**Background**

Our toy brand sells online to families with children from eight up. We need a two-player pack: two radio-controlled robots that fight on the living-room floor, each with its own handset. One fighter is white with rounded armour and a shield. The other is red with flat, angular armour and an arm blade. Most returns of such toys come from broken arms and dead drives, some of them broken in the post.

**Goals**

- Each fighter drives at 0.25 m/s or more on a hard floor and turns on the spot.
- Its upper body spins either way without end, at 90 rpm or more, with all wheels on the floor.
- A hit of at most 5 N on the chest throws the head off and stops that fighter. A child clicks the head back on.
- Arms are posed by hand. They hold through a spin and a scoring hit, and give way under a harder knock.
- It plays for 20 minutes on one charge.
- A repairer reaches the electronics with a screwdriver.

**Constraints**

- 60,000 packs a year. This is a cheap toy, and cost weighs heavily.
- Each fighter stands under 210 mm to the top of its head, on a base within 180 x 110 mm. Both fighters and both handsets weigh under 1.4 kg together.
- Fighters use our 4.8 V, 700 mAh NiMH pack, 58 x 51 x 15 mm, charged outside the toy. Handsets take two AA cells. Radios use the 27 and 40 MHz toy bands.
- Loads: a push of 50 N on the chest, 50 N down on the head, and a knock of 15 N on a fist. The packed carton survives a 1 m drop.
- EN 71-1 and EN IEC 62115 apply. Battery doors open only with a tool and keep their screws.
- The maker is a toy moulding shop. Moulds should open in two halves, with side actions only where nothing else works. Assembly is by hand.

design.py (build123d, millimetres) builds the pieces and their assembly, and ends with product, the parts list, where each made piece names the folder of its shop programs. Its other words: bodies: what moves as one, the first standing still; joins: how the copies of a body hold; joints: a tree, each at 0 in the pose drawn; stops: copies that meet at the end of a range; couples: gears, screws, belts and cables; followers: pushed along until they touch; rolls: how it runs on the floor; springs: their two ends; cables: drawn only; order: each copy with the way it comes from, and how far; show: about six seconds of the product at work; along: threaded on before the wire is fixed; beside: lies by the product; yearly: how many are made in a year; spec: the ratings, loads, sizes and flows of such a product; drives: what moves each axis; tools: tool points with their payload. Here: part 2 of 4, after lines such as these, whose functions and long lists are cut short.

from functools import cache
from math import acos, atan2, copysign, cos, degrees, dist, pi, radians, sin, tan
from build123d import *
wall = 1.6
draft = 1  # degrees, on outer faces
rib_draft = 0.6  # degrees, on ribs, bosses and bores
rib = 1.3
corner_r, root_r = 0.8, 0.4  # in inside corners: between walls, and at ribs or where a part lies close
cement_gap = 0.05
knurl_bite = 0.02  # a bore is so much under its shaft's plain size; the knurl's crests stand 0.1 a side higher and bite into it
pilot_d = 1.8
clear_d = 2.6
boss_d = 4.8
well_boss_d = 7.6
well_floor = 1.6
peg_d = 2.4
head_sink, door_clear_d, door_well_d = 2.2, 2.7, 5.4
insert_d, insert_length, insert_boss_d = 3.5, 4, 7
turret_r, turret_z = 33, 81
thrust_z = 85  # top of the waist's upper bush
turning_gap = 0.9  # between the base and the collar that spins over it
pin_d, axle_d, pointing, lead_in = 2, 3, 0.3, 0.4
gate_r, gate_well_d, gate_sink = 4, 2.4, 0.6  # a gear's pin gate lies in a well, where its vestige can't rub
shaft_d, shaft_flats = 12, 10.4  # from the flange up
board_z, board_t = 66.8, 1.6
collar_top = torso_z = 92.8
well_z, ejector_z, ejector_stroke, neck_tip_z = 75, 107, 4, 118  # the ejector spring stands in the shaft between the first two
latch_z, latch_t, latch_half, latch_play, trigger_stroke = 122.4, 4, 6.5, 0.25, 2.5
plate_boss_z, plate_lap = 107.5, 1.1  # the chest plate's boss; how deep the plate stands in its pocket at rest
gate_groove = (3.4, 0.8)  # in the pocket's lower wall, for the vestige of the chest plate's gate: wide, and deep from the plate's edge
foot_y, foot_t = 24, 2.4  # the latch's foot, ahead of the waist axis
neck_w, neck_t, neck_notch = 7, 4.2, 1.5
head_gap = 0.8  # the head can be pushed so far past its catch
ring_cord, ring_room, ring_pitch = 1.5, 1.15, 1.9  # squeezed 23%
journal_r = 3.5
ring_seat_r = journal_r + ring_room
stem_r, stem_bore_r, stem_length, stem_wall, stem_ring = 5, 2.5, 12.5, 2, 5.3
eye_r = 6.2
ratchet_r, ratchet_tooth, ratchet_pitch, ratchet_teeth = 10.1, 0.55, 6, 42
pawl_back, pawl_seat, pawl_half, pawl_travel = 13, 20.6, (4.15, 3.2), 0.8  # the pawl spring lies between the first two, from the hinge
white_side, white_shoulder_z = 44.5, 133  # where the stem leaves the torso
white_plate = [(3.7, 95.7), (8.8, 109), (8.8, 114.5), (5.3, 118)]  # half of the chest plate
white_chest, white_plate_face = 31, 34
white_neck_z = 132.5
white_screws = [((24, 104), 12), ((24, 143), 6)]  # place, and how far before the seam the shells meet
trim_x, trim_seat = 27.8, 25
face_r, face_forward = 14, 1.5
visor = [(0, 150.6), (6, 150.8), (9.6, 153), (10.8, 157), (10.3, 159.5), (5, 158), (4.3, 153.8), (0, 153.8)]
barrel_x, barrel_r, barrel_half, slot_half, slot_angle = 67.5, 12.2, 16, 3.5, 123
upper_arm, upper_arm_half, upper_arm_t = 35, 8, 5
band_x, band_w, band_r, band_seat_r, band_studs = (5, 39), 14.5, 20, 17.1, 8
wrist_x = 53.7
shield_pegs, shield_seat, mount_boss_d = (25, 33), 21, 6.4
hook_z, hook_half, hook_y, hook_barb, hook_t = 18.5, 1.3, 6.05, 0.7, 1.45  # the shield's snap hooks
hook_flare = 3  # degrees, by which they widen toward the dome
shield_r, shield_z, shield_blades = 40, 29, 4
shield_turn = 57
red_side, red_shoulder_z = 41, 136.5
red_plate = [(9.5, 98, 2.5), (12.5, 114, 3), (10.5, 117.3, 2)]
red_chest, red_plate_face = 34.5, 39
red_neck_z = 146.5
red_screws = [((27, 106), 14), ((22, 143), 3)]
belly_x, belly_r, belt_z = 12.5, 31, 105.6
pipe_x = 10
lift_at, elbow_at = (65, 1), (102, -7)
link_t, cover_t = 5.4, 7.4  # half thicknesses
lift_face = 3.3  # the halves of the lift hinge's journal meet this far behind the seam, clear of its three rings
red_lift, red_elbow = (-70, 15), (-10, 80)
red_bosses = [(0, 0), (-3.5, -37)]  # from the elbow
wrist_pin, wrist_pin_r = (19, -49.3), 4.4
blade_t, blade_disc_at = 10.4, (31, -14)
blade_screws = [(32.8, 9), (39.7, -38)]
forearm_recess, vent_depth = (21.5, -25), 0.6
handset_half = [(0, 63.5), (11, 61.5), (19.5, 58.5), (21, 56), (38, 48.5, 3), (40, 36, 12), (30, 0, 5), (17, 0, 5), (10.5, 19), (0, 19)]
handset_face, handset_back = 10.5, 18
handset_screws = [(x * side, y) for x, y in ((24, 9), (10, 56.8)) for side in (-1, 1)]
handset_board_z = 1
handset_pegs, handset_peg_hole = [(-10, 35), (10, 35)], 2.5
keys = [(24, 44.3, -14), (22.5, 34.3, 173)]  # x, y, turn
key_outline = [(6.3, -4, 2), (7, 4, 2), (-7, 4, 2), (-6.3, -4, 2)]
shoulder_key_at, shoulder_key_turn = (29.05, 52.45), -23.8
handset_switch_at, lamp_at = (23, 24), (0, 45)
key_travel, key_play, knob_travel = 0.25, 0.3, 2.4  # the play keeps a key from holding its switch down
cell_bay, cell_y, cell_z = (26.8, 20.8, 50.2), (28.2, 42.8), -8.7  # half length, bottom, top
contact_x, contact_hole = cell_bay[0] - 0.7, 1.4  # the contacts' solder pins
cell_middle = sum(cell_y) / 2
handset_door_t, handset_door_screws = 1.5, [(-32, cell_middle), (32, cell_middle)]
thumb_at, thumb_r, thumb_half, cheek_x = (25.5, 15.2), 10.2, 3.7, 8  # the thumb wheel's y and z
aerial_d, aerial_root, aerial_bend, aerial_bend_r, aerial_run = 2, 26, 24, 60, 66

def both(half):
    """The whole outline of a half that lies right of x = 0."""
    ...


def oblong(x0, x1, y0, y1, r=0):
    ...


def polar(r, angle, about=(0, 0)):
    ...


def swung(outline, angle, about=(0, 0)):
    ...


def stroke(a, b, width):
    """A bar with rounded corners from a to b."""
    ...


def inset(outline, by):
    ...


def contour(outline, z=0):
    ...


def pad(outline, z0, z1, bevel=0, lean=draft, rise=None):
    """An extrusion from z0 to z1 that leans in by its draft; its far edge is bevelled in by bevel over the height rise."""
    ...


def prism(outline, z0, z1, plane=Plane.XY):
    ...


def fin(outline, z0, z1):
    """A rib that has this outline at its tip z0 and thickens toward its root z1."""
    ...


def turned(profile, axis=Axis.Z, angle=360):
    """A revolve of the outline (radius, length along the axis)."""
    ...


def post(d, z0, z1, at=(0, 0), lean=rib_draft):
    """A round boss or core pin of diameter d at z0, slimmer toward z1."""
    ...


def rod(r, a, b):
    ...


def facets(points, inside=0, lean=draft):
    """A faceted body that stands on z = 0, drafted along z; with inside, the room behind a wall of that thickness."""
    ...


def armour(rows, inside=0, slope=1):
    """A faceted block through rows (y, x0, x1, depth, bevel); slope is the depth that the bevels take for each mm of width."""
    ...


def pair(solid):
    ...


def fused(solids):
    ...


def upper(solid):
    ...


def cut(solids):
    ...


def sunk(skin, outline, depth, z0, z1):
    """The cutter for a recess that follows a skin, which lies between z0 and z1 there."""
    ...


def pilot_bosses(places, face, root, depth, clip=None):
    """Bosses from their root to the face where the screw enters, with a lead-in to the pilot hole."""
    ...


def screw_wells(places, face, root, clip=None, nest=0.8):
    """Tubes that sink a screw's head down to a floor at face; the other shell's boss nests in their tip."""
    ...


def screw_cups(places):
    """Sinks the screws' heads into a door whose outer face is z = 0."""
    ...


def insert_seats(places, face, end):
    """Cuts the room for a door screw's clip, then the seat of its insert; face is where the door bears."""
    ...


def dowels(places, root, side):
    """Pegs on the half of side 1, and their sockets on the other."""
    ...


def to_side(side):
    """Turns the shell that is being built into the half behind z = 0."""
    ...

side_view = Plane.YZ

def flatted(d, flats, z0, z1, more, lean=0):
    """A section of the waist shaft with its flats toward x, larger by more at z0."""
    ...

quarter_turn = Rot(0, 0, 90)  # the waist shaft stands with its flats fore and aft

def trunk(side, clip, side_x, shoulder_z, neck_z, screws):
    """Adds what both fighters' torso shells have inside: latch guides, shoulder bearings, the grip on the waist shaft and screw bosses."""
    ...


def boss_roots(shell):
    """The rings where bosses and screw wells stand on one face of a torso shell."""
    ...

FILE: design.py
def neck(side, base):
    """Adds the notched peg to a head's rear shell, or cuts its seat in the front one."""
    h, catch, shoulder_z = neck_t / 2, latch_z - 0.03, latch_z + latch_t + head_gap + 0.4
    if side > 0:
        cut(prism(oblong(-neck_w / 2 - 0.1, neck_w / 2 + 0.1, base - 1, base + 3), 0, h + 0.1))
    else:
        peg = [(neck_tip_z, -h + 0.5), (neck_tip_z, 0), (catch - 1.2, h), (catch, h), (catch, h - neck_notch),
            (shoulder_z, h - neck_notch), (shoulder_z, h), (base + wall, h), (base + wall, -h), (neck_tip_z + 0.5, -h)]
        add(prism(peg, -neck_w / 2, neck_w / 2, side_view))


def chest_plate(half, chest, face):
    """A hollow button; its boss slides in the chest and takes the latch's screw."""
    back = chest - plate_lap
    with BuildPart() as plate:
        add(pad(both(half), back, face, 1.2))
        cut(pad(inset(both(half), 1.5), back, face - 1.5, 0.5))
        pilot_bosses([(0, plate_boss_z)], foot_y, face - 1, face - 1.8 - foot_y)
    return plate.part


def plate_pocket(half, chest, clip):
    """Adds the chest plate's pocket, whose floor takes the blow, the groove for its gate and the guide for its boss."""
    floor, room = chest - plate_lap - trigger_stroke, inset(both(half), -0.25)
    edge, (wide, deep) = half[0][1], gate_groove
    add([fin(inset([p[:2] for p in room], -rib), floor - 1.4, chest) & clip, post(8, foot_y, floor - 1, (0, plate_boss_z), -rib_draft)])
    cut([fin(room, floor, chest + 1), fin(oblong(-wide / 2, wide / 2, edge - deep, edge + 1, 0.3), floor, chest + 1), post(boss_d + 0.4, foot_y, floor, (0, plate_boss_z), -rib_draft)])


def collar(profile):
    with BuildPart() as ring:
        add(turned([*profile, (8.1, collar_top - wall, corner_r), (8, thrust_z), (0, thrust_z), (0, collar_top)]))
        cut([flatted(shaft_d, shaft_flats, thrust_z, collar_top, 0.13, rib_draft).moved(quarter_turn), post(shaft_d + 0.3, thrust_z, thrust_z + 0.8, lean=0)])
    return ring.part


def seated(solids, skin, pegs=()):
    """A trim: what stands proud of the skin, with pegs (x, y, depth of the skin there)."""
    with BuildPart() as trim:
        add(solids)
        cut(skin)
        add([post(peg_d, z + 1, z - 2.2, (x, y)) for x, y, z in pegs])
    return trim.part


def peg_holes(pegs):
    cut([post(peg_d + 2 * cement_gap, z + 3, z - 4.5, (x, y), 0) for x, y, z in pegs])


# ---------------------------------------------------------------- arm joints
def stem(x):
    """Adds half of the shoulder stem that the torso shells trap; x is the torso's side."""
    profile = [(stem_bore_r, 1.5), (stem_r, 1.5), (stem_r, -stem_wall - 0.2), (stem_r + 2, -stem_wall - 0.25), (stem_r + 2, -3.7), (stem_r, -3.75),
        (stem_r, 0.5 - stem_length), (stem_r - 0.5, -stem_length), (stem_bore_r, -stem_length)]
    add(turned(profile, Axis.X, 180).moved(Pos(x, 0, 0)))
    cut(rod(stem_bore_r, (x, 0, 0), (x + 3.2, 0, 0)))


journal_face = 2.5  # the two halves of a journal meet this far behind the seam
cap_peg_d = 4.7


def journal(at, side, top, socket=1.5):
    """Adds a screwed journal: the half of side 1 takes the screw's thread, the other its head. top is the shell's outer face."""
    r, mouth = journal_r, cap_peg_d / 2 + cement_gap
    if side > 0:
        add(turned([(0, -journal_face), (r - 0.5, -journal_face), (r - 0.05, 0.5 - journal_face), (r + 0.01 * top, top - 1),
            (0, top - 1)]).moved(Pos(*at)))
        cut(turned([(0, -journal_face), (1.2, -journal_face), (pilot_d / 2, 0.4 - journal_face), (pilot_d / 2 - 0.07, 4.6),
            (0, 4.6)]).moved(Pos(*at)))
        if socket:
            cut(post(2 * mouth + 0.03 * socket, top, top - socket, at))
    else:
        seat = journal_face + well_floor
        add(post(2 * r, journal_face, top - 1, at, -rib_draft))
        cut(turned([(0, 0), (clear_d / 2, 0), (clear_d / 2, seat), (mouth, seat), (mouth + 0.011 * (top - seat), top + 1),
            (0, top + 1)]).moved(Pos(*at)))


def eye_bore(half, rings=2):
    """The bore of a link's eye, with the chamber for its friction rings."""
    r, room = journal_r + 0.2, rings * ring_pitch / 2
    return [(0, -half), (r + 0.15, -half), (r + 0.05, -room), (ring_seat_r, -room), (ring_seat_r, room), (r + 0.05, room), (r + 0.15, half), (0, half)]


def ratchet(count):
    """The zigzag of count teeth, from root to root, even about -x."""
    return [polar(ratchet_r + ratchet_tooth * (k % 2), 180 + ratchet_pitch * (k - count) / 2) for k in range(2 * count + 1)]


def make_pawl():
    """Three teeth ride on the upper arm's ratchet; the spring lies between its legs."""
    nose, (w, h), tail = ratchet(4)[1:-1], pawl_half, pawl_travel - pawl_seat
    outline = [*nose, (-11.3, -w), (tail, -w), (tail, 1 - w), (-pawl_back, 1 - w), (-pawl_back, w - 1), (tail, w - 1), (tail, w), (-11.3, w)]
    with BuildPart() as pawl:
        add([pad(outline, 0, z, lean=rib_draft) for z in (-h, h)])
    return pawl.part


# ---------------------------------------------------------------- white fighter
@cache
def white_skin(side, inside=0):
    core = [(torso_z, -31.5, 31.5, 21, 8), (97, -33, 33, 23.8, 8), (116, -35, 35, 23.8, 8), (white_neck_z, -35, 35, 23.8, 8)]
    tower = [(110, 17, 36.8, trim_seat, 2), (139, 17, 37.5, trim_seat, 2), (152, 17, 37.5, 12, 2), (155, 18, 36.5, 6, 2)]
    hip = [(95.5, 20, 33.5, 24, 2.5), (99, 18, 35.5, 27.5, 2.5), (114.5, 18, 37.3, 29.5, 2.5), (117.5, 18, 37.3, 25.5, 2.5)]
    crest = [(147, 18.5, 33.6, 9, 1.3), (158, 18.8, 33.3, 6, 1.3), (163, 21, 31, 3, 1.3)]
    blocks = [armour(core, inside), *[s for rows in (tower, hip, crest) for s in pair(armour(rows, inside))]]
    if side > 0:
        foot, face = [(12, 124.5), (19, 117), (19, 104), (9, 93)], [(8, 119.8), (11.7, 115.6), (11.7, 107), (5.4, 93.6)]
        blocks.append(facets([*[(x, y, z) for x, y in both(foot) for z in (0, 24)], *[(x, y, white_chest) for x, y in both(face)]], inside))
    else:
        blocks.append(armour([(101, -12, 12, 24, 2), (105, -15, 15, 28, 2), (127, -15, 15, 28, 2), (131, -12, 12, 24, 2)], inside))
    lip = white_side - inside * stem_wall / wall
    socket = turned([(0, 33), (15.3 - 1.2 * inside, 33.5), (15.3 - 1.2 * inside, 37.8 - 0.3 * inside), (9.3 - 0.6 * inside, lip + 0.3),
        (0, lip + 0.3)], Axis.X, 180)
    socket = socket.split(Plane((lip, 0, 0), z_dir=(1, 0, tan(radians(rib_draft)))), Keep.BOTTOM)
    return fused([*blocks, *pair(socket.moved(Pos(0, white_shoulder_z, 0)))])


trim_pegs = [(trim_x, 128, trim_seat), (trim_x, 148.5, 15.5)]


def white_torso(side):
    with BuildPart() as shell:
        add(white_skin(side))
        add(pair(turned([(0, 82.8), (2.3, 82.9, 0.8), (2.3, 94), (0, 94)], Axis.Y, -180).moved(Pos(28.8, 0, 0))))
        rivets = [polar(11.6, angle) for angle in (42, 74, 106, 138)]  # round the shoulder sockets
        add([Solid.make_sphere(1.6).moved(Pos(40.4 * way, white_shoulder_z + y, z)) for y, z in rivets for way in (1, -1)])
        add(pair(Solid.make_sphere(1).moved(Pos(26, 160.8, 4))))  # on the shoulder crests
        cut(white_skin(side, wall))
        trunk(side, white_skin(side, wall / 2), white_side, white_shoulder_z, white_neck_z, white_screws)
        if side > 0:
            plate_pocket(white_plate, white_chest, white_skin(side, wall / 2))
            peg_holes([(x * way, y, z) for x, y, z in trim_pegs for way in (-1, 1)])
        fillet(boss_roots(shell), corner_r)
        to_side(side)
    return shell.part


def make_white_torso_front():
    return white_torso(1)


def make_white_torso_rear():
    return white_torso(-1)


def make_white_chest_plate():
    with BuildPart() as plate:
        add(chest_plate(white_plate, white_chest, white_plate_face))
        add(pad(both([(1.8, 99.5), (5, 112.5), (3.8, 115)]), white_plate_face - 0.2, white_plate_face + 0.5, 0.4))
    return plate.part


def make_chest_trim():
    foot, ridge = both([(4.5, -10.2), (7.4, -6), (7.4, -2), (5.2, 8.6), (3.8, 10.4)]), both([(3, -7.5), (3.2, 2)])
    points = [*[(x, y, 0) for x, y in foot], *[(x, y, 5.2) for x, y in ridge], *[(x, 9.5, 2) for x in (-3.2, 3.2)]]
    with BuildPart() as trim:
        add(facets(points))
        cut(facets(points, 1.4))
        add(post(peg_d, 4.5, -2.2, lean=0.3))
    return trim.part


def make_shoulder_trim():
    x0, x1 = trim_x - 3.1, trim_x + 3.1
    return seated(armour([(144.5, x0 + 0.4, x1 - 0.4, 21, 0.7), (155, x0, x1, 12.6, 0.7), (159.3, x0, x1, 6.8, 0.7)]), white_skin(1), trim_pegs[1:])


def make_white_collar():
    r, z = 26, turret_z + turning_gap
    with BuildPart() as ring:
        add(collar([(r - 0.2, collar_top, 0.6), (r, z), (r - wall, z), (r - wall - 0.2, collar_top - wall, corner_r)]))
        with PolarLocations(0, 18):
            cut(pad([(r - 0.7, 0), (r + 0.6, -1.1), (r + 0.6, 1.1)], collar_top, z, lean=rib_draft))
    return ring.part


def face_dome(r, top):
    return upper(turned([(0, 141), (r, 141), (r, top, r - 2), (0, top + 0.5)], Axis.Y).moved(Pos(0, 0, face_forward)))


@cache
def white_head_skin(side, inside=0):
    base, d = white_neck_z + head_gap, 0 if side > 0 else 8
    hood = [(base, -14, 14, 5 + d, 2), (140, -16.3, 16.3, 6 + d, 2), (161, -16.7, 16.7, 6 + d, 2), (176, -14.3, 14.3, 4 + d, 2)]
    crown = [(158, -15, 15, 8.5 + d, 3), (177.5, -11.3, 11.3, 6.5 + d, 3), (183, -8.5, 8.5, 3.6 + d, 3)]
    blocks = [armour(hood, inside, 0.6), armour(crown, inside, 0.7)]
    if side > 0:
        plan = lambda y, less: [(x * way, y, z) for x, z in ((15.8 - less, 0), (15.6 - less, 7), (11 - less, 17 - less), (4, 19.5 - less))
            for way in (-1, 1)]
        blocks += [facets([*plan(base + 0.6, 1.6), *plan(137, 0), *plan(145.5, 0), *plan(148, 1.6)], inside),
            face_dome(face_r - 1.25 * inside, 172.5 - 1.25 * inside)]
        blocks.append(armour([(base + 0.2, -4.8, 4.8, 22.5, 0.8), (147, -4.6, 4.6, 22, 0.8), (150.3, -4.4, 4.4, 17, 0.8)], inside))
    return fused(blocks)


def visor_shell(outline, r0, r1):
    return prism(both(outline), 3, 20) & turned([(r0, 145), (r1, 145), (r1, 163), (r0, 163)], Axis.Y).moved(Pos(0, 0, face_forward))


head_screw_face = 1
white_head_screw, red_head_screw = (0, 162), (0, 168)
crest_peg = (0, 176, 6.7)


def white_head(side):
    with BuildPart() as shell:
        add(white_head_skin(side))
        if side > 0:
            add(armour([(154.3, -3.7, 3.7, 17, 0.7), (158.5, -4.5, 4.5, 17.4, 0.7), (163.5, -5, 5, 15.6, 0.7)]))
        cut(white_head_skin(side, wall))
        if side > 0:
            cut(pair(sunk(white_head_skin(side), [(5, 174), (10.4, 174), (7.4, 182), (5, 182)], 0.35, 1, 12)))  # panels beside the crest
            cut([visor_shell(visor, face_r - 0.9, face_r + 0.5), pad(oblong(-1.4, 1.4, 141, 144.3), 23, 21.7)])
            peg_holes([crest_peg])
            pilot_bosses([white_head_screw], head_screw_face, 20, 9, white_head_skin(side, wall / 2))
        else:
            screw_wells([white_head_screw], -head_screw_face, 20, white_head_skin(side, wall / 2))
        neck(side, white_neck_z + head_gap)
        to_side(side)
    return shell.part


def make_white_head_front():
    return white_head(1)


def make_white_head_rear():
    return white_head(-1)


def make_white_visor():
    with BuildPart() as lens:
        add(visor_shell(visor, face_r - 0.9, face_r + 0.2) & prism(inset(both(visor[1:-1]), 0.08), 3, 20))
    return lens.part


def make_white_crest():
    brow = armour([(166, -6.8, 6.8, 15.8, 1), (171, -7, 7, 14, 1), (173.8, -6, 6, 10.5, 1)])
    strip = armour([(170, -4.6, 4.6, 12.5, 0.6), (180, -4.3, 4.3, 7.3, 0.6), (182.9, -4.2, 4.2, 5.3, 0.6)])
    with BuildPart() as crest:
        add(seated([brow, strip], white_head_skin(1), [crest_peg]))
        cut(pad([(-3.4, 165), (3.4, 165), (2.3, 170.3), (-2.3, 170.3)], 17, 14.7))
    return crest.part


def shoulder(side):
    """Half of a shoulder barrel with its stem; the hinge is z and the torso lies toward -x."""
    x = white_side - barrel_x
    barrel = lambda t: turned([(0, 0), (barrel_r - t, 0), (barrel_r - t - 0.2, 11.5 - 0.4 * t, 5 - t), (7.8 - 0.4 * t, barrel_half - t),
        (0, barrel_half - t)])
    flare = lambda t: turned([(0, x + 0.2 + t), (8.7 - t, x + 0.5 + t), (8.7 - t, -13.5, 8), (11.3 - 1.9 * t, -6.5), (0, -3)], Axis.X, 180)
    with BuildPart() as half:
        add([barrel(0), flare(0)])
        cut([barrel(1.4), flare(1.5)])
        stem(x)
        # the pawl's guide and its spring's seat
        w, h = pawl_half[0] + 0.1, pawl_half[1] + 0.1
        guides = [fin(oblong(x + 1, -11.3, y, y + 1.2), 0, 9) for y in (w, -w - 1.2)] + [fin(oblong(x + 1, -pawl_seat - 0.03, -w - 0.6, w + 0.6), 0, 9)]
        add([guide & flare(0.8) for guide in (*guides, fin(oblong(x + 1, -11.3, -0.6, 0.6), h, 9))])
        cut(fin(oblong(-pawl_seat + 1, -11, -w - gate_sink, w + gate_sink), 0.8, 0))  # the pawl's gate runs in this groove
        add(turned([(5.2, slot_half), (6.3, slot_half), (6.45, barrel_half - 1), (5.05, barrel_half - 1)]))  # thrust ring
        journal((0, 0), side, barrel_half, 6)
        cut(prism([(0, 0), *[polar(20, slot_angle * k / 3) for k in range(-3, 4)]], 0, slot_half) - post(16, 0, slot_half, lean=0))
        cut(pad(oblong(x + 1.5, x + 8, -2.4, 2.4, 2), 10, 8.2))
        with PolarLocations(0, 30):  # knurl round the cap
            cut(sunk(barrel(0), oblong(8.2, 9.8, -0.3, 0.3), 0.35, 13, barrel_half))
        to_side(side)
    return half.part


def make_shoulder_front():
    return shoulder(1)


def make_shoulder_rear():
    return shoulder(-1)


def cap_peg(length=1.3):
    return turned([(1.1, 0.5), (cap_peg_d / 2, 0.5), (cap_peg_d / 2, 0.3 - length), (cap_peg_d / 2 - 0.3, -length), (1.2, -length)])


def make_shoulder_cap():
    with BuildPart() as cap:
        add([turned([(0, 0), (6.8, 0), (6.7, 1.2, 0.5), (0, 1.7)]), cap_peg(3)])
        with PolarLocations(0, 12):
            cut(pad(oblong(4, 5.8, -0.35, 0.35), 2, 1.05))
    return cap.part


def make_upper_arm_half():
    """Two like halves are cemented back to back: the shoulder hinge is z, the elbow runs along y."""
    h, thin = upper_arm_half, slot_half - 0.15
    arm = lambda t: armour([(y, 12.6 + t, upper_arm, upper_arm_t - t - 0.8 * edge, 0.6)
        for y, edge in ((t - h, 1), (t + 0.8 - h, 0), (h - t - 0.8, 0), (h - t, 1))])
    elbow = Pos(upper_arm, 0, 0)
    with BuildPart() as half:
        add([post(2 * ratchet_r - 0.1, 0, thin), pad(oblong(0, 14, -h + 0.02, h - 0.02), 0, thin), arm(0)])
        add(pad([*ratchet(ratchet_teeth), (0, 0)], 0, thin, lean=rib_draft))
        add(turned([(0, -h - 0.05), (eye_r, 0.05 - h), (eye_r, h - 0.05), (0, h + 0.05)], Axis.Y, -180).moved(elbow))
        cut([pad(oblong(14.2, upper_arm - eye_r - 0.5, wall - h, h - wall), 0, upper_arm_t - wall),
            turned([(6.2, 0), (8.6, 0), (8.55, thin - 1.5), (6.25, thin - 1.5)])])
        cut([turned(eye_bore(5, 1)), turned(eye_bore(h + 1), Axis.Y).moved(elbow)])
        cut(turned([(2.2, upper_arm_t - 0.35), (3, upper_arm_t - 0.35), (3.1, upper_arm_t), (2.1, upper_arm_t)]).moved(Pos(19, 0, 0)))
        cut([pad(oblong(x0, x1, -0.35, 0.35), upper_arm_t, upper_arm_t - 0.3) for x0, x1 in ((12, 16.4), (21.6, 30))])
        dowels([(24, 4.4)], upper_arm_t - 1.2, 1)
        dowels([(24, -4.4)], upper_arm_t - 1.2, -1)
    return half.part


forearm_screw = (45, 0)


def forearm(side):
    """Half of a forearm along x; the elbow is z, and the outer half (side 1) carries the shield mount."""
    a = band_x[0]
    tube = lambda t: turned([(0, a + 0.2 + t), (band_seat_r - t - 0.6, a + 1.2 + t), (band_seat_r - t, a + 1.8 + t),
        (band_seat_r - t, wrist_x - 2 - t), (band_seat_r - t - 0.6, wrist_x - 1.4 - t), (0, wrist_x - 0.3 - t)], Axis.X, 180)
    cheek = upper_arm_half + 0.2
    with BuildPart() as half:
        add(tube(0))
        add(turned([(0, wrist_x - 1.5), (5.5, wrist_x - 1.5), (5.5, wrist_x + 1.8), (7.5, wrist_x + 1.85), (7.5, wrist_x + 3.3), (0, wrist_x + 3.4)],
            Axis.X, 180))
        cut(tube(wall))
        for x, jog in ((21.5, 2.5), (37, -2.5)):  # stepped panel lines
            line = lambda at, start, angle: turned([(band_seat_r - 0.35, at), (band_seat_r + 0.2, at - 0.5), (band_seat_r + 0.2, at + 0.5)], Axis.X,
                angle).moved(Rot(start, 0, 0))
            knees = [rod(0.3, (x, *polar(band_seat_r + 0.05, 90 + 52 * way)), (x + jog, *polar(band_seat_r + 0.05, 90 + 62 * way))) for way in (-1, 1)]
            cut([line(x, 37, 106), line(x + jog, -1, 30), line(x + jog, 151, 30), *knees])
        cut([rod(3.8, (wrist_x - 4, 0, 0), (wrist_x + 4, 0, 0)), prism(oblong(0, a + 2.8, -6.6, 6.6), 0, cheek)])
        add(pad([(a + 1.6, -6.5), (a + 1.6, 6.5), (-5, 4.6, 4.4), (-5, -4.6, 4.4)], cheek, cheek + 2.4, 0.6))
        journal((0, 0), side, cheek + 2.4, 4.5)
        if side > 0:
            cut([post(mount_boss_d + 2 * cement_gap, band_seat_r + 1, band_seat_r - 3, (x, 0), 0) for x in shield_pegs])
            pilot_bosses([forearm_screw], 3, 20, 11, tube(wall / 2))
        else:
            screw_wells([forearm_screw], -3, 20, tube(wall / 2))
        to_side(side)
    return half.part


def make_forearm_outer():
    return forearm(1)


def make_forearm_inner():
    return forearm(-1)


def make_shield_mount():
    """Its two sockets plug into the forearm and take the shield's pegs; the shield's hooks catch in its side notches."""
    outline = oblong(band_x[0] + band_w + 0.1, band_x[1] - 0.1, -6, 6, 2.2)
    with BuildPart() as mount:
        add(pad(outline, 15, shield_seat, 0.8))
        cut([pad(inset(outline, 1.3), 15, shield_seat - 1.3), rod(band_seat_r + cement_gap, (0, 0, 0), (wrist_x, 0, 0))])
        add([post(mount_boss_d, shield_seat - 1, shield_seat - 5.5, (x, 0)) for x in shield_pegs])
        cut([post(4.2, shield_seat, shield_seat - 4.3, (x, 0), 0) for x in shield_pegs])
        middle = sum(shield_pegs) / 2
        cut([prism(oblong(middle - hook_half - 1, middle + hook_half + 1, 4 * way, 7 * way), 14, hook_z + 0.1) for way in (-1, 1)])
    return mount.part


def make_band():
    h, seat = band_w / 2, band_seat_r + cement_gap
    with BuildPart() as band:
        add(turned([(seat, 0), (seat + 0.08, -h), (band_r - 0.3, -h, 1.8), (band_r, -0.4), (band_r, 0.4), (band_r - 0.3, h, 1.8), (seat + 0.08, h)]))
        with PolarLocations(0, band_studs):
            add(Solid.make_sphere(3.3).moved(Pos(band_r - 0.6, 0, 0) * Rot(0, 90, 0)) & prism(oblong(band_r - 2, band_r + 5, -5, 5), -5, 5))
    return band.part


def white_fist(side):
    """x from the wrist, y toward the back of the hand; the grip runs along z."""
    hand = [(0, -14, 2), (6, -16.5, 3), (13, -13, 3), (23, -12.5, 4), (26.5, -2, 9), (25, 10, 6), (19, 16, 3), (10, 17, 6), (0, 14.5, 2)]
    inner_fingers = [(15, -12), (15, -14, 0.8), (24.5, -14, 4), (28.2, -2, 9), (26.5, 11, 6), (20.5, 17.2, 1), (19, 14)]
    outer_fingers = [(15.5, -13.2, 1), (23.8, -13.2, 4), (27.3, -2, 9), (25.7, 10.4, 6), (20, 16, 1), (17.5, 10, 1), (20.5, 5), (20.5, -4),
        (15.5, -7.5, 1)]
    thumb = [(1, -14.8, 2), (7, -18.3, 3), (14.2, -15.5, 2), (13.5, -9.5, 2), (7, -9.5, 2), (4.5, -3, 1), (1, -3, 1)]
    grip = [(8, -4, 1.5), (12.5, -8, 1.5), (18.5, -3, 2), (18.5, 3.5, 2), (14, 7, 1.5), (8, 2, 1.5)]
    t = 12.6
    with BuildPart() as half:
        add([pad(hand, 0, t, 1.7, rise=2.6), *[pad(inner_fingers, 0.8, z, 0.6) for z in (0, 6.8)], pad(outer_fingers, 0, t + 1, 0.8), pad(thumb, 0, t + 1.2, 0.9)])
        hollow = pad([(x, y, max(r, 2)) for x, y, r in inset(hand, 1.5)], 0, t - 1.4, 0.8, rise=1.6) - fin(inset(grip, -1.4), 0, t - 1)
        cut(hollow.fillet(corner_r, hollow.edges().group_by(Axis.Z)[-1]))
        cut(fin(grip, 0, t + 2))
        cut([prism(swung([(25.9 + less, 0), (28.5 + less, -1.1), (28.5 + less, 1.1)], angle, (14, 0)), 0, t + 2)
            for angle, less in ((-42, 3.2), (12, 0.2))])  # knuckles
        cut(rod(5.5 + cement_gap, (-1, 0, 0), (2.2, 0, 0)))
        dowels([(5.5, -11.5), (13, 10)], t - 1.2, side)
        to_side(side)
    return half.part


def make_white_fist_upper():
    return white_fist(1)


def make_white_fist_lower():
    return white_fist(-1)


shield_ring = [(30.2, shield_z), (shield_r, shield_z), (shield_r - 0.4, shield_z + 4, 1.5), (34, shield_z + 8, 1.5), (30.2, shield_z + 8, 1),
    (30, shield_z + 4.6)]
blade_peg = (35.5, 0, shield_z + 6.8)


shield_top = shield_z + 17
boss_pegs = [(*polar(6, angle), shield_top - 0.8) for angle in (135, 225)]
peg_reach = shield_pegs[1] - shield_pegs[0]


def dome(t):
    return turned([(0, shield_z + 4.6), (24 - t, shield_z + 4.6), (23.8 - t, shield_top - 4.5 - 0.7 * t, 6 - t), (12, shield_top - t, 20),
        (0, shield_top - t)])


def make_shield_boss():
    """A sun with eight rays, in the middle of the dome."""
    top = shield_top
    ray = facets([(x, y * side, h) for side in (-1, 1) for x, y, h in ((12, 2, 0), (18.5, 1.2, 0), (18.5, 1.2, 2.6), (12, 2, 5))])
    rays = [ray.moved(Pos(0, 0, top - 4) * Rot(0, 0, shield_turn + 45 * i)) for i in range(8)]
    return seated([turned([(0, top - 2), (13.5, top - 2), (13.3, top + 1.1, 0.6), (0, top + 1.6)]), *rays], dome(0), boss_pegs)


def flared(y0, y1, z0, z1):
    """A hook or its window, between the shield's pegs."""
    x = peg_reach / 2
    flare = pad(oblong(x - hook_half, x + hook_half, hook_y - 1.7, hook_y + 3), hook_z - 2, shield_top + 1, lean=-hook_flare)
    return fin(oblong(0, peg_reach, y0, y1), z0, z1) & flare


def hook_windows():
    """Openings in the dome, under the boss, through which the mould forms the hooks' barbs."""
    window = flared(0, hook_y, hook_z, shield_top + 0.5)
    return [window, window.mirror(Plane.XZ)]


def closed_shield():
    z, top = shield_z, shield_top
    with BuildPart() as shield:
        add([turned(shield_ring), dome(0)])
        with PolarLocations(0, 6, shield_turn):
            add(pad(oblong(22.9, 31.3, -2.6, 2.6), z + 4.6, z + 7.2, 0.6))
        cut([dome(wall), turned([(31.6, z), (shield_r - wall, z), (shield_r - 2, z + 3.1), (33.4, z + 6.4), (31.8, z + 6.4)])])
        add([turned([(0, shield_seat - 4), (1.6, shield_seat - 4), (2, shield_seat - 3.5), (2, shield_seat), (2.2, top - 1),
            (0, top - 1)]).moved(Pos(x, 0, 0)) for x in (0, peg_reach)])
        add([fin(r, shield_seat, top - 1) for r in (oblong(0, peg_reach, -0.55, 0.55), oblong(-0.55, 0.55, -5, 5),
            oblong(peg_reach - 0.55, peg_reach + 0.55, -5, 5))])
        tip = hook_z - 1.7
        ramp = [(hook_y + 0.1, tip), (hook_y - hook_barb - 0.1, tip + 1.3), (hook_y - hook_barb - 0.1, tip)]
        hook = flared(hook_y - hook_barb, hook_y + hook_t, tip, top - 1) - prism(ramp, 0, peg_reach, side_view)
        add([hook, hook.mirror(Plane.XZ)])
        peg_holes([(*polar(blade_peg[0], shield_turn + 360 * i / shield_blades), blade_peg[2]) for i in range(shield_blades)] + boss_pegs)
    return shield.part


def make_shield():
    with BuildPart() as shield:
        add(closed_shield())
        cut(hook_windows())
    return shield.part


def make_shield_blade():
    """A horn that grows out of the ring and sweeps clockwise; its peg is on +x."""
    z = shield_z
    foot = [polar(r, a) for r, a in ((38, 22), (40.8, 22), (44, 8), (48, -8), (53, -22), (58, -34), (56.6, -35.6), (45, -27), (33, -14), (32.4, 2))]
    ridge = [(*polar(r, a), h) for r, a, h in ((38.5, 20, 5.6), (37.5, 9, 8.3), (38, -3, 9), (34.5, -2, 9), (41, -14, 8.4), (35, -12, 8.8),
        (48, -25, 5.4), (56.6, -34, 1.6))]
    points = [*[(x, y, 0) for x, y in foot], *[(x, y, 1.6) for x, y in foot[:5]], *[(*p, 8) for p in foot[-2:]], *ridge]
    lifted = Pos(0, 0, z + 1.5)
    with BuildPart() as blade:
        add(facets(points).moved(lifted))
        cut([turned([(20, z), *shield_ring[1:4], (20, z + 8)]), facets(points, 1.7).moved(lifted)])
        add(post(peg_d, z + 9.8, blade_peg[2] - 2.5, blade_peg[:2]))
    return blade.part


# ---------------------------------------------------------------- red fighter
def belly(inside):
    """The rounded lower torso; its bottom and top are drafted."""
    levels = [(torso_z + inside, 7.5 + 0.5 * inside), (96.5 + 0.5 * inside, 2.6 + inside), (100.5, inside), (114, inside),
        (120.5 - inside, 4.5 + inside)]
    plan = oblong(-belly_x - belly_r, belly_x + belly_r, -belly_r, belly_r + 1, belly_r)
    body = upper(Solid.make_loft([contour(inset(plan, by), y) for y, by in levels], ruled=True).moved(Rot(-90, 0, 0)))
    for (y, _), way in ((levels[0], -1), (levels[-1], 1)):
        body = body.split(Plane((0, y - way * 0.01, 0), z_dir=(0, way, tan(radians(draft)))), Keep.BOTTOM)
    return body


frame_t, frame_back = 1.7, 27.1
lapel = [(128.7, 24.8, 31.2, 28.9, 1.4), (132, 25, 32, 29.2, 1.4), (145, 23.5, 32.6, 19.8, 1.4), (153.5, 28, 34.2, 11, 1.4)]


def frame_blocks(inside):
    face = red_chest + frame_t
    main = [(93.8, -15, 15, face - 0.8, 1), (95, -15.5, 15.5, face, 1), (122, -21, 21, face, 1), (128.5, -19.6, 19.6, face - 4.5, 1),
        (131.5, -18.5, 18.5, 28.4, 1)]
    wing = [(110.6, 12, 25, 33, 1), (114, 12, 31, 33, 1), (122.5, 12, 31, 33, 1), (128.5, 12, 31, 29.2, 1)]
    return [armour(main, inside), *pair(armour(wing, inside))]


@cache
def red_skin(side, inside=0):
    breast = [(108, -30, 30, 26, 3), (131, -30, 30, 26, 3), (red_neck_z, -30, 30, 13.5, 3)]
    flank = [(110.6, 20.6, 33, 27, 1.5), (131, 20.6, 33.6, 27, 1.5), (157, 20.6, 33.6, 6.5, 1.5), (160.7, 20.6, 31, 3, 1.5)]
    socket = [(112, 27, 38.5, 15, 2.5), (122, 27, red_side, 17, 2.5), (148, 27, red_side, 14, 2.5), (151.7, 27, 39, 10, 2.5)]
    slope = [(126 - inside / 2, 6.5, 28, 26.5, 0.5), (131, 6.5, 28, 26.5, 0.5), (red_neck_z - 0.2, 6.5, 28, 14.1, 0.5),
        (155.3, 20.6, 28, 6.8, 0.5)]  # rises beside the head's jaw
    blocks = [belly(inside), armour(breast, inside), *[s for rows in (flank, socket, slope) for s in pair(armour(rows, inside))]]
    if side > 0:
        blocks += [*frame_blocks(frame_t + inside), *pair(armour(lapel, inside))]
    return fused(blocks)


pipe_peg = (pipe_x, 139, 20)
belt_angle = 33  # of the middle of each belt trim, from the front


def red_torso(side):
    with BuildPart() as shell:
        add(red_skin(side))
        add(pair(turned([(0, 0), (2.6, 0), (2.3, 23, 0.9), (0, 23)]).moved(Pos(30.3, 94.6, 0))))
        if side > 0:  # the plate between the pipes
            add(armour([(131.5, -6, 6, 26.4, 0.5), (137.5, -3.6, 3.6, 21.6, 0.5)]))
            cut(pair(sunk(armour(lapel), [(27.6, 138.5), (29.8, 143.5), (29.3, 149), (26, 143.8)], 0.7, 13, 27)))
        cut(red_skin(side, wall))
        trunk(side, red_skin(side, wall / 2), red_side, red_shoulder_z, red_neck_z, red_screws)
        if side > 0:
            plate_pocket(red_plate, red_chest, red_skin(side, wall / 2))
            peg_holes([pipe_peg, (-pipe_x, *pipe_peg[1:])])
        fillet(boss_roots(shell), corner_r)
        to_side(side)
    return shell.part


def make_red_torso_front():
    return red_torso(1)


def make_red_torso_rear():
    return red_torso(-1)


def make_red_chest_plate():
    return chest_plate(red_plate, red_chest, red_plate_face)

def make_chest_frame():
    face = red_chest + frame_t
    with BuildPart() as frame:
        add(frame_blocks(0))
        add([armour([(122.6, x - 1.7, x + 1.7, face + 0.9, 0.6), (127.8, x - 1.7, x + 1.7, face - 2.6, 0.6)]) for x in (-9, 0, 9)])
        cut([red_skin(1), prism(oblong(-40, 40, 90, 135), 0, frame_back), prism(inset(both(red_plate), -0.3), red_chest - 3, face + 1)])
        cut(pair(pad([(22, 113.2), (29, 115.5), (29, 120.7), (23, 120.7)], 34, 32.4)))
    return frame.part


def make_pipe():
    """Lies on the chest's slope."""
    foot, head = (pipe_x, 127, 29.9), (pipe_x, 151.3, 10.2)
    lengths = [(3, 131.3, 138), (2.6, 136, 143), (3.1, 140.8, 143.2), (2.7, 142, red_neck_z + 0.2)]  # radius, from, to
    sleeves = [rod(r, foot, head) & pad(oblong(0, 20, y0, y1), 5, 35) for r, y0, y1 in lengths]
    return seated(sleeves, prism([(120, 0), (120, 26.5), (131, 26.5), (155.3, 6.8), (155.3, 0)], 0, 20, side_view), [pipe_peg])


def make_belt_trim():
    """Bent round the belly, whose axis is y."""
    arc = lambda r, half, angle: turned([(belly_r - 3, -half), (r - 0.4, -half), (r, 0.5 - half), (r, half - 0.5), (r - 0.4, half),
        (belly_r - 3, half)], Axis.Y, angle).moved(Rot(0, -90 - angle / 2, 0))
    with BuildPart() as trim:
        add(arc(belly_r + 1.3, 4.2, 41))
        add([arc(belly_r + 2.3, 4.6, 42) & pad(oblong(x - 2.4, x + 2.4, -6, 6), 20, 40, lean=2) for x in (-8.7, -2.9, 2.9, 8.7)])
        cut(rod(belly_r + cement_gap, (0, -6, 0), (0, 6, 0)))
    return trim.part


def make_red_collar():
    z = thrust_z + turning_gap
    with BuildPart() as ring:
        add(collar([(27.3, collar_top), (27.3, collar_top - 1), (26, z, 0.6), (24.4, z), (24.3, collar_top - wall, corner_r)]))
        with PolarLocations(0, 12, 15):  # panel lines
            cut(rod(0.4, (25.9, 0, z - 0.5), (27.25, 0, collar_top - 1.6)))
    return ring.part


def make_waist_cone():
    with BuildPart() as cone:
        add(turned([(29, turret_z), (28.9, turret_z + 0.6), (26, thrust_z), (24.3, thrust_z), (27.2, turret_z)]))
    return cone.part


@cache
def red_head_skin(side, inside=0):
    base, d = red_neck_z + head_gap, 0 if side > 0 else 4
    yoke = [(base, -6.5, 6.5, 8 + d, 1.5), (base + 8.9, -20.2, 20.2, 8 + d, 1.5), (162, -20.2, 20.2, 7 + d, 1.5), (168.5, -18, 18, 3.5 + d, 1.5)]
    helmet = [(152, -11.3, 11.3, 14, 3.6), (169, -11.3, 11.3, 15, 3.6), (175.5, -10.6, 10.6, 11.3, 2), (183, -10, 10, 4.5, 1)]
    blocks = [armour(yoke, inside), armour(helmet, inside)]
    if side > 0:
        jaw = [(6, base + 0.3, 0), (5.2, base + 0.7, 23.5), (19.7, base + 9.1, 0), (19.3, base + 9.1, 9), (19.5, 160.5, 0), (19, 160, 7.5), (5, 152.5, 24),
            (4.5, 157.3, 18.5), (11.5, 157.6, 14.5)]
        blocks.append(facets([(x * way, y, z) for x, y, z in jaw for way in (-1, 1)], inside))
    return fused(blocks)


red_visor_peg = (0, 161, 14.3)


def red_head(side):
    with BuildPart() as shell:
        add(red_head_skin(side))
        add(pair(armour([(169, 8.8, 11.9, 10.5, 0.7), (177, 8.8, 11.9, 10.5, 0.7), (185.7, 8.6, 11, 3, 0.7)])))
        if side > 0:
            cut([sunk(red_head_skin(side), outline, 0.5, 4, 16) for outline in (oblong(-2.6, 2.6, 165.4, 170.2), oblong(-7.6, 7.6, 175.9, 181.8))])
            add([armour([(176.3, x - 1.1, x + 1.1, 11.7, 0.4), (180.3, x - 1.1, x + 1.1, 8, 0.4)]) for x in (-4.2, 0, 4.2)])
            add(armour([(148.5, -2, 2, 25, 0.4), (153, -2, 2, 25, 0.4), (154.5, -2, 2, 22, 0.4)]))
        cut(red_head_skin(side, wall))
        if side > 0:
            peg_holes([red_visor_peg])
            pilot_bosses([red_head_screw], head_screw_face, 20, 9, red_head_skin(side, wall / 2))
        else:
            screw_wells([red_head_screw], -head_screw_face, 20, red_head_skin(side, wall / 2))
        neck(side, red_neck_z + head_gap)
        to_side(side)
    return shell.part


def make_red_head_front():
    return red_head(1)


def make_red_head_rear():
    return red_head(-1)


def make_red_visor():
    band = armour([(158.6, -12.4, 12.4, 16.4, 4.6), (164, -12.4, 12.4, 16.6, 4.6)])
    lamp = armour([(158.2, -4, 4, 17.6, 0.5), (160, -4, 4, 18, 0.5), (164.3, -4, 4, 16.9, 0.5)])
    return seated([band, lamp], red_head_skin(1), [red_visor_peg])


red_link = [(red_side + 0.3, -9.6, 1), (52, -8.7, 25), (71.6, -4.6, 5.5), (71.6, 6.6, 4), (63, 9.6, 8), (red_side + 0.3, 9.6, 1)]
red_upper = [(73.6, -10.8, 1), (108.4, -13.3, 6), (108.4, -0.6, 6), (96, -0.2), (82, 3.6), (73.6, 3.6, 1)]
red_plate_outline = [(50, 14, 1.5), (65.5, -16, 1.5), (70.5, -13.5), (75.5, -13.3), (79.3, -11.5), (79.8, -3.5), (85.5, -1), (84.3, 5),
    (86.3, 7.2, 1), (77, 28.3, 2), (55.5, 23.3, 1.5), (56.8, 18.3)]
red_forearm_outline = [(-5, 4), (7, 6.3, 3), (11, 4, 4), (17.5, -9), (23, -13.5, 3), (31, -32, 1.5), (27.5, -37), (27.5, -45), (2.5, -50.8),
    (-3, -44), (-8, -32), (-8, -17), (-7, -15), (-7, -2)]
red_cuff = [(0, -48.3, 1), (0.9, -53.9, 1), (29.3, -47.3, 1), (28.7, -41.6, 1)]
upper_arm_peg = (78, -2)


def flat_link(outline, eye, places, side, rings=2):
    """Adds half of a hollow grey link with its eye."""
    add(pad(outline, 0, link_t, 0.7))
    cut(pad(inset(outline, wall), 0, link_t - wall))
    add(post(2 * eye_r - 0.6, 0, link_t - 1, eye, -rib_draft))
    cut(turned(eye_bore(link_t + 1, rings)).moved(Pos(*eye)))
    dowels(places, link_t - 1.2, side)


def shoulder_link(side):
    with BuildPart() as half:
        flat_link(red_link, lift_at, [(52, 4), (52, -3.5)], side, 3)
        stem(red_side)
        add(fin(oblong(red_side + 1, red_side + 7, -4, 4), 0, link_t - 1))  # ties the stem to the link's face
        cut(rod(stem_bore_r, (red_side, 0, 0), (red_side + 8, 0, 0)))
        to_side(side)
    return half.part


def make_shoulder_link_front():
    return shoulder_link(1)


def make_shoulder_link_rear():
    return shoulder_link(-1)


def red_upper_arm(side):
    with BuildPart() as half:
        flat_link(red_upper, elbow_at, [(89, -5.5)], side)
        cut(post(3.1, link_t, link_t - wall, upper_arm_peg))
        to_side(side)
    return half.part


def make_red_upper_arm_front():
    return red_upper_arm(1)


def make_red_upper_arm_rear():
    return red_upper_arm(-1)


def sweep_of(outline, about, travel):
    """The room that a link takes in its fork from one stop to the other."""
    turns = [travel[0] + (travel[1] - travel[0]) * k / 4 for k in range(5)]
    return [prism(inset(swung(outline, -turn, about), -0.03), 0, link_t + 0.2) for turn in turns]


def shoulder_plate(side):
    top = cover_t + 1.2
    with BuildPart() as half:
        add(pad(red_plate_outline, 0, cover_t, 0.6))
        add(pad([(56.2, 23, 1), (57.3, 19.3, 1), (84, 5.8, 0.8), (85.5, 7.4, 0.8), (76.7, 27.7, 1.8)], cover_t - 1, top, 0.6))
        add([pad(stroke(a, b, 2), cover_t - 0.2, cover_t + 0.5) for a, b in (((53, 14), (62, 10.5)), ((69.5, -2.5), (67, -12)))])
        cut(pad([(63.5, 21.2, 0.6), (80.3, 12, 0.6), (75.2, 25.3, 0.6)], top, top - 0.5))
        add([pad(stroke(a, b, 1.5), top - 0.6, top) for a, b in (((68, 20.6), (76.7, 16)), ((72.3, 18.5), (74.4, 22.8)))])
        add([pad(stroke(a, b, 2), top - 0.2, top + 0.4) for a, b in (((60.3, 18.9), (61.7, 21.7)), ((81, 8.5), (82.4, 11.2)))])
        cut(pad([(72.5, -5.2), (80.5, -2.5), (80.5, -14.5), (71, -14.5)], cover_t, cover_t - 0.5))
        cut(pad(inset([p[:2] for p in red_plate_outline], wall), 0, link_t + 0.2))
        cut([*sweep_of(red_link, lift_at, red_lift), prism(inset(red_upper, -cement_gap), 0, link_t + 0.2)])
        add([post(3, link_t + 0.5, link_t - 1.5, upper_arm_peg), post(5.4, link_t + 0.5, link_t, upper_arm_peg)])
        dowels([(74, 20)], link_t + 0.4, side)
        if side > 0:  # the lift hinge's journal plugs into the other plate
            add(turned([(2, -lift_face), (journal_r - 0.4, -lift_face), (journal_r - 0.05, 0.4 - lift_face),
                (journal_r + 0.05, link_t + 0.4), (1.9, link_t + 0.4)]).moved(Pos(*lift_at)))
        else:
            add(turned([(0, 0), (1.6, 0), (1.93, 0.4), (1.95, lift_face), (journal_r, lift_face), (journal_r + 0.05, link_t + 0.4),
                (0, link_t + 0.4)]).moved(Pos(*lift_at)))
            cut(post(1.8, 0, link_t, lift_at))
        to_side(side)
    return half.part


def make_shoulder_plate_front():
    return shoulder_plate(1)


def make_shoulder_plate_rear():
    return shoulder_plate(-1)


def red_forearm(side):
    """Drawn from the elbow."""
    panel = [(-7.3, -17.3), (-6, -15.8), (2, -18.5), (3.3, -24.5), (7, -26.5), (11.3, -45.3), (2.5, -47.4), (-7.3, -32)]
    with BuildPart() as half:
        add([pad(red_forearm_outline, 0, cover_t, 0.6), pad(red_cuff, 0, cover_t + 0.7, 0.9), pad(panel, cover_t - 1, cover_t + 0.6, 0.5)])
        cut([post(16.4, cover_t, cover_t + 2, at, 0) for at in red_bosses])
        add([post(15.8, 0, cover_t, at) for at in red_bosses])
        cut([pad(inset([p[:2] for p in red_forearm_outline], wall), 0, link_t + 0.2), *[post(12.6, 0, link_t + 0.2, at) for at in red_bosses]])
        cut([pad(stroke((-6, y), (3 - 0.2 * (y + 9), y - 1.6), 0.7), cover_t, cover_t - 0.35) for y in (-9, -11.2, -13.4)])
        cut([pad(stroke((2.9 - 0.25 * (y + 19), y), (5.4 - 0.25 * (y + 19), y), 0.7), cover_t, cover_t - 0.35) for y in (-19, -21.2, -23.4)])
        cut(pad(stroke((2.7, -8.6), (7.1, -25.6), 0.7), cover_t, cover_t - 0.4))
        cut([post(2.2, cover_t, cover_t - 0.4, (10.3 + 4.3 * column + row, 1.4 * column - 3.5 * row - 28.7)) for column in range(2) for row in range(3)])
        (x, y), vent = forearm_recess, cover_t - vent_depth
        cut(pad(swung(oblong(x - 3, x + 3, y - 6, y + 6, 2.8), 14, forearm_recess), cover_t, vent))
        cut([pad(swung(oblong(x - 2, x + 2, y + 1.4 * k - 0.3, y + 1.4 * k + 0.3), 14, forearm_recess), vent, vent - 0.25) for k in range(-3, 4)])
        from_elbow = [(x - elbow_at[0], y - elbow_at[1], *r) for x, y, *r in red_upper]
        cut(sweep_of(from_elbow, (0, 0), red_elbow))
        add(post(2 * wrist_pin_r + 2.8, 0, cover_t - 1, wrist_pin) & pad([(5, -38), (5, -52.7), (27, -47.6), (27, -38)], 0, cover_t))
        cut(post(2 * (wrist_pin_r + cement_gap) + 0.2, cover_t + 2, 0, wrist_pin))
        for at in red_bosses:
            journal(at, side, cover_t)
        to_side(side)
    return half.part


def make_red_forearm_front():
    return red_forearm(1)


def make_red_forearm_rear():
    return red_forearm(-1)


def make_boss_cap():
    with BuildPart() as cap:
        add([turned([(0, 0), (8, 0), (7.9, 0.8), (6.6, 2.2), (5, 2.2), (4.8, 1.3), (2.8, 1.3), (2.6, 2.2), (0, 2.2)]), cap_peg()])
        with PolarLocations(0, 16):
            add(pad(oblong(2.5, 5.1, -0.25, 0.25), 1.2, 1.9))
    return cap.part


def red_fist(side):
    hand = [(8, -52.4), (1.5, -59, 6), (-0.5, -67.3, 0.8), (3, -69), (3.6, -75, 4), (7, -80.3, 3), (16.5, -81.3, 10), (24.5, -78.8, 4), (28.3, -75),
        (31.5, -74, 1), (33.3, -62, 22), (28.2, -47.7)]
    back = [(17, -55), (23, -73.3, 1), (31, -73.7, 1), (32.8, -62, 21), (27.9, -48.2), (21, -49.8)]
    grip = [(7, -66.3), (10.5, -61.5, 4), (15.7, -59.7), (20, -71.5), (15.5, -73.2, 4), (12.3, -72, 1), (11, -67)]
    t = 5.8
    with BuildPart() as half:
        add([pad(hand, 0, t, 0.7), pad(back, 0, t + 1.2, 1, rise=1.5),
            turned([(0, 0), (wrist_pin_r, 0), (wrist_pin_r - 0.14, 8), (wrist_pin_r - 1.1, 9), (0, 9)]).moved(Pos(*wrist_pin))])
        hollow = pad(inset([p[:2] for p in hand], 1.7), 0, t - 1.5)
        cut([hollow.fillet(corner_r, hollow.edges().group_by(Axis.Z)[-1]), post(2 * wrist_pin_r - 3, 0, 7.5, wrist_pin)])
        add(fin(inset([p[:2] for p in grip], -1.2), 0, t - 1))
        cut(fin(grip, 0, t + 2))
        cut([pad(stroke(a, b, 0.7), t, t - 0.4) for a, b in (((3, -69), (7.5, -66)), ((16.5, -77.5), (16.5, -81.5)), ((2, -58.5), (5, -61)),
            ((6.5, -75.5), (4, -78)), ((22, -74.5), (25.5, -78.5)))])
        dowels([(26, -62), (9, -76)], t - 1.2, side)
        to_side(side)
    return half.part


def make_red_fist_front():
    return red_fist(1)


def make_red_fist_rear():
    return red_fist(-1)


def blade(side):
    """Half of the forearm blade, drawn from the elbow; the two halves clamp over the forearm."""
    body = [(31, 23, 2), (37.5, 21, 2), (41.5, 1.5), (48.5, -26.5, 1), (46, -44.5, 1), (35.5, -45.5, 1), (33, -37.8), (23, -37), (20, -12),
        (19.5, -3.5, 1), (25, -2), (21.7, 16, 2)]
    point = [(33.3, -37), (47, -28), (51.5, -62, 6), (51.4, -76, 0.6), (43.7, -69.5), (35, -52.7)]
    lap = [(24.5, -36.9), (8, -36.2, 1), (5.4, -24.6, 1), (23, -19)]
    over = cover_t + 0.8
    with BuildPart() as half:
        add([pad(body, 0, blade_t, 0.8), pad(point, 0, 4.6, 1.6, rise=2.6), pad(lap, over, blade_t, 0.8)])
        add([pad(oblong(x - 2, x + 2.6, y - 6, y + 6, 1.5), 0, 3.5, 0.6) for x, y in ((41.6, 2.5), (45.6, -14.5))])
        cut([pad(inset([p[:2] for p in body], wall), 0, blade_t - wall),
            pad([(37.6, -47.5), (46.5, -47), (48.6, -62), (48.6, -68), (45.5, -66.5), (37.8, -52)], 0, 3)])
        cut([prism(inset([p[:2] for p in outline], -0.2), 0, over) for outline in (red_forearm_outline, red_cuff)])
        cut([pad(oblong(20, 29.5, y - 1.9, y + 1.9, 1.5), blade_t, blade_t - 0.6) for y in (3.5, 12.3)])
        cut(pad([(50, -23.5), (40.5, -31), (35.6, -31.5), (25.3, -24.8), (26, -38), (30, -47), (50, -47)], blade_t, blade_t - 0.55))
        add(fin(swung(oblong(forearm_recess[0] - 1, forearm_recess[0] + 1, forearm_recess[1] - 5, forearm_recess[1] + 5, 0.9), 14, forearm_recess),
            cover_t - vent_depth, blade_t - 1))
        cut(post(cap_peg_d + 2 * cement_gap, blade_t, over, blade_disc_at, 0))
        if side > 0:
            pilot_bosses(blade_screws, 0, blade_t - 1, 8.5)
        else:
            screw_wells(blade_screws, 0, blade_t - 1)
        to_side(side)
    return half.part


def make_blade_rear():
    return blade(1)


def make_blade_front():
    return blade(-1)


def make_blade_disc():
    with BuildPart() as disc:
        add([turned([(0, 0), (10.4, 0), (10.3, 0.9), (8.8, 2.4), (0, 2.4)]), cap_peg()])
        cut(pad(oblong(-11, 11, -2.6, 2.6), 2.4, 1.8))
    return disc.part


# ---------------------------------------------------------------- handset
key_places = [Pos(x * way, y, 0) * Rot(0, 0, turn * way) for x, y, turn in keys for way in (1, -1)]
shoulder_key_places = [Pos(shoulder_key_at[0] * way, shoulder_key_at[1], 0) * Rot(0, 0, shoulder_key_turn * way) for way in (1, -1)]
key_switches = [(x * way - way, y - 0.6) for x, y, _ in keys for way in (1, -1)]
shoulder_switches = [at * Pos(2.5 * way, -4.7, 0) for at, way in zip(shoulder_key_places, (1, -1))]
handset_board_top = handset_board_z + board_t
key_z0 = handset_board_top + 4.3
aerial_foot, lug_at, lug_z = 57, (0, 54.2), -0.95  # the wire's end, and its lug's screw and seat


@cache
def handset_skin(side, inside=0):
    outline = both(handset_half[1:-1])
    if side < 0:
        return pad(inset(outline, inside), 0, handset_back - inside, 0.5, rise=1)
    spine = [(19.3, -10, 10, 12, 2.5), (30, -10.5, 10.5, 13.6, 2.5), (46, -13, 13, 13.6, 4), (60.5, -11, 11, 11.5, 3)]
    return fused([pad(inset(outline, inside), 0, handset_face - inside, 1.1 - 0.3 * inside, rise=1.6), armour(spine, inside, 0.6)])


def aerial_boss():
    add(turned([(0, 60.2), (4.2, 60.3), (3.9, 64.5), (2, 67.5), (0, 67.6)], Axis.Y, -180))
    cut(rod(aerial_d / 2 + cement_gap, (0, aerial_foot, 0), (0, 70, 0)))


def edge_grooves(depth):
    cut([groove for x, y in ((6, 61.5), (13, 60.8)) for groove in pair(pad([(x, y - 0.5), (x + 0.9, y + 0.4), (x - 0.9, y + 0.9)], 0, depth, lean=-0.7))])


def thumb_pin_hole():
    return rod((pin_d - knurl_bite) / 2, (-cheek_x - 0.1, *thumb_at), (cheek_x + 0.1, *thumb_at))


def closed_handset_front():
    face, (thumb_y, thumb_z) = handset_face, thumb_at
    side = cheek_x + 0.25
    cheek = armour([(17.5, 5.8, 7.2, 12, 0.4), (19.8, 3.4, side, 15.8, 0.8), (23, 3.4, side, thumb_z + 3, 0.8), (28, 3.4, side, thumb_z + 3, 0.8),
        (31.5, 3.4, 6.5, 13.8, 0.8)])
    relief = [[(13.5, 26.5), (30.5, 26.5), (30, 24), (20.5, 15.5), (14.5, 15.5)], [(16.5, 13), (21.5, 13), (30.5, 20.5), (26.8, 4.5), (19.5, 4.5)],
        [(12.8, 36), (13.6, 36), (18, 56.3), (13.2, 58), (11.5, 47)], [(34, 29), (36, 29), (37.7, 36.5), (36.3, 46.5), (34.5, 47.3)]]
    with BuildPart() as shell:
        add(handset_skin(1))
        add([s for outline in relief for s in pair(pad(outline, face - 1, face + 0.7, 0.3))])
        add(armour([(51, -4, 4, 13.7, 0.7), (61, -5.7, 5.7, 12.3, 0.7)]))
        add([*pair(cheek - sunk(cheek, oblong(5.9, 6.6, 21, 27.5), 0.4, 14, 20)), pad(both([(6, 29), (6, 32.5), (3.6, 41)]), 12.5, 14.4, 0.4)])
        add([s for y in (2, 3.3) for s in pair(pad(oblong(20.5, 26, y - 0.35, y + 0.35), face - 0.2, face + 0.4))])
        cut([handset_skin(1, wall), sunk(handset_skin(1), oblong(-0.3, 0.3, 47.2, 50.6), 0.35, 12, 14)])
        cut(fin(oblong(-thumb_half - 0.2, thumb_half + 0.2, 15, thumb_y + thumb_r + 0.3), thumb_z - thumb_r - 0.3, thumb_z + 4))
        edge_grooves(face + 2)
        aerial_boss()
        cut([prism(inset(key_outline, -0.2), face - 3, face + 3).moved(at) for at in key_places])
        cut([prism(oblong(-7.7, 7.7, -3, 2), 0, 7).moved(at) for at in shoulder_key_places])
        x, y = handset_switch_at
        cut([prism(oblong(x - 3.8, x + 3.8, y - 1.7, y + 1.7), face - 3, face + 3), post(3.1, 15, 10, lamp_at, 0)])
        pilot_bosses(handset_screws, 0, face + 4, 8.5, handset_skin(1, wall / 2))
        for at in handset_pegs:  # the board's posts
            add([post(4.2, handset_board_top, 15, at, -rib_draft) & handset_skin(1, wall / 2), post(peg_d, handset_board_top, handset_board_z + 0.1,
                at)])
    return shell.part


def make_handset_front():
    with BuildPart() as shell:
        add(closed_handset_front())
        cut(thumb_pin_hole())
    return shell.part


def make_handset_rear():
    half, y0, y1 = cell_bay
    bay, seat, cup = oblong(-half, half, y0, y1), handset_back - handset_door_t, handset_back - head_sink - well_floor
    clip = handset_skin(-1, wall / 2)
    with BuildPart() as shell:
        add(handset_skin(-1))
        cut(handset_skin(-1, wall))
        edge_grooves(handset_back)
        add(fin(inset(bay, -1.1), 0.1, seat) & clip)
        add([post(5, -handset_board_z, 0.5, at, 0) for at in handset_pegs])
        add(pair(fin(oblong(half + 0.5, 41, cell_middle - 5.6, cell_middle + 5.6), cup - 1.3, seat + 0.5) & clip))
        aerial_boss()
        cut([fin(bay, 1.4, handset_back), prism(inset(door_outline, -0.15), seat, handset_back)])
        cut(prism(oblong(-3, 3, y1, y1 + 0.5 + gate_sink), seat, handset_back))  # clears the door's gate
        cut([post(well_boss_d + 0.3, seat, cup, at, 0) for at in handset_door_screws])
        add([post(insert_boss_d, cup - 10.8, cup - 1, at, -rib_draft) for at in handset_door_screws])
        add(pair(fin(oblong(half + 0.5, 41, cell_middle - 2.2, cell_middle + 2.2), cup - 10.5, cup - 1) & clip))
        insert_seats(handset_door_screws, cup, cup - 9.8)
        add(fin(oblong(-1.6, 1.6, y1 + 0.6, lug_at[1] - 1.2), 0.3 - lug_z, seat - 0.2))
        pilot_bosses([lug_at], -lug_z, handset_back - 1, 14.5)
        # a rib beside each plus contact stops a cell that is put in backwards
        guard = oblong(half - 1.2, half + 0.5, cell_y[0] - 5.5, cell_y[0] - 4.3)
        add([fin(outline, 12, 1) for outline in (guard, swung(guard, 180, (0, cell_middle)))])
        cut([post(contact_hole, 0, 1.5, (x, y), 0) for x in (contact_x, -contact_x) for y in cell_y])  # for the contacts' pins
        screw_wells(handset_screws[:2], 0, handset_back - 1)
        screw_wells(handset_screws[2:], 0, handset_back - 1, nest=0)
        to_side(-1)
    return shell.part


door_side, door_tab = cell_bay[0] + 0.6, handset_door_screws[1][0] + 4.3
door_outline = both([(door_side, cell_bay[1] + 0.1), (door_side, cell_middle - 4.3), (door_tab, cell_middle - 4.3, 3.5), (door_tab, cell_middle + 4.3, 3.5),
    (door_side, cell_middle + 4.3), (door_side, cell_bay[2] + 0.5)])


def make_handset_door():
    with BuildPart() as door:
        add(pad(door_outline, handset_door_t, 0))
        add(fin(oblong(-20, 20, cell_middle - 0.6, cell_middle + 0.6), handset_door_t + 3, handset_door_t))
        screw_cups(handset_door_screws)
    return door.part


key_foot = handset_face - wall - key_play - 1


def make_key():
    top = handset_face + 2
    with BuildPart() as key:
        add([pad(key_outline, key_foot, top, 0.6), prism(oblong(-7.7, 7.7, -2.2, 2.2), key_foot, key_foot + 1)])
        cut([pad(inset(key_outline, 1.3), key_foot, top - 1.4), pad([(-2.3, -1.8), (2.3, -1.8), (0, 2)], top, top - 0.3)])
        add(fin(oblong(-2.5, 2.5, -0.7, 0.7), key_z0, top - 1))
    return key.part


def make_shoulder_key():
    lip = -wall - key_play
    with BuildPart() as key:
        add(pad([(-7.5, lip), (-8.3, lip), (-8.3, -2.8), (8.3, -2.8), (8.3, lip), (7.5, lip), (7.5, 0.5), (6.6, 3.6, 1.2), (-6.6, 3.6, 1.2),
            (-7.5, 0.5)], 0.15, 6.8, lean=rib_draft))
        cut(pad(oblong(-5.5, 5.5, -1.2, 2), 0.15, 5.2))
    return key.part
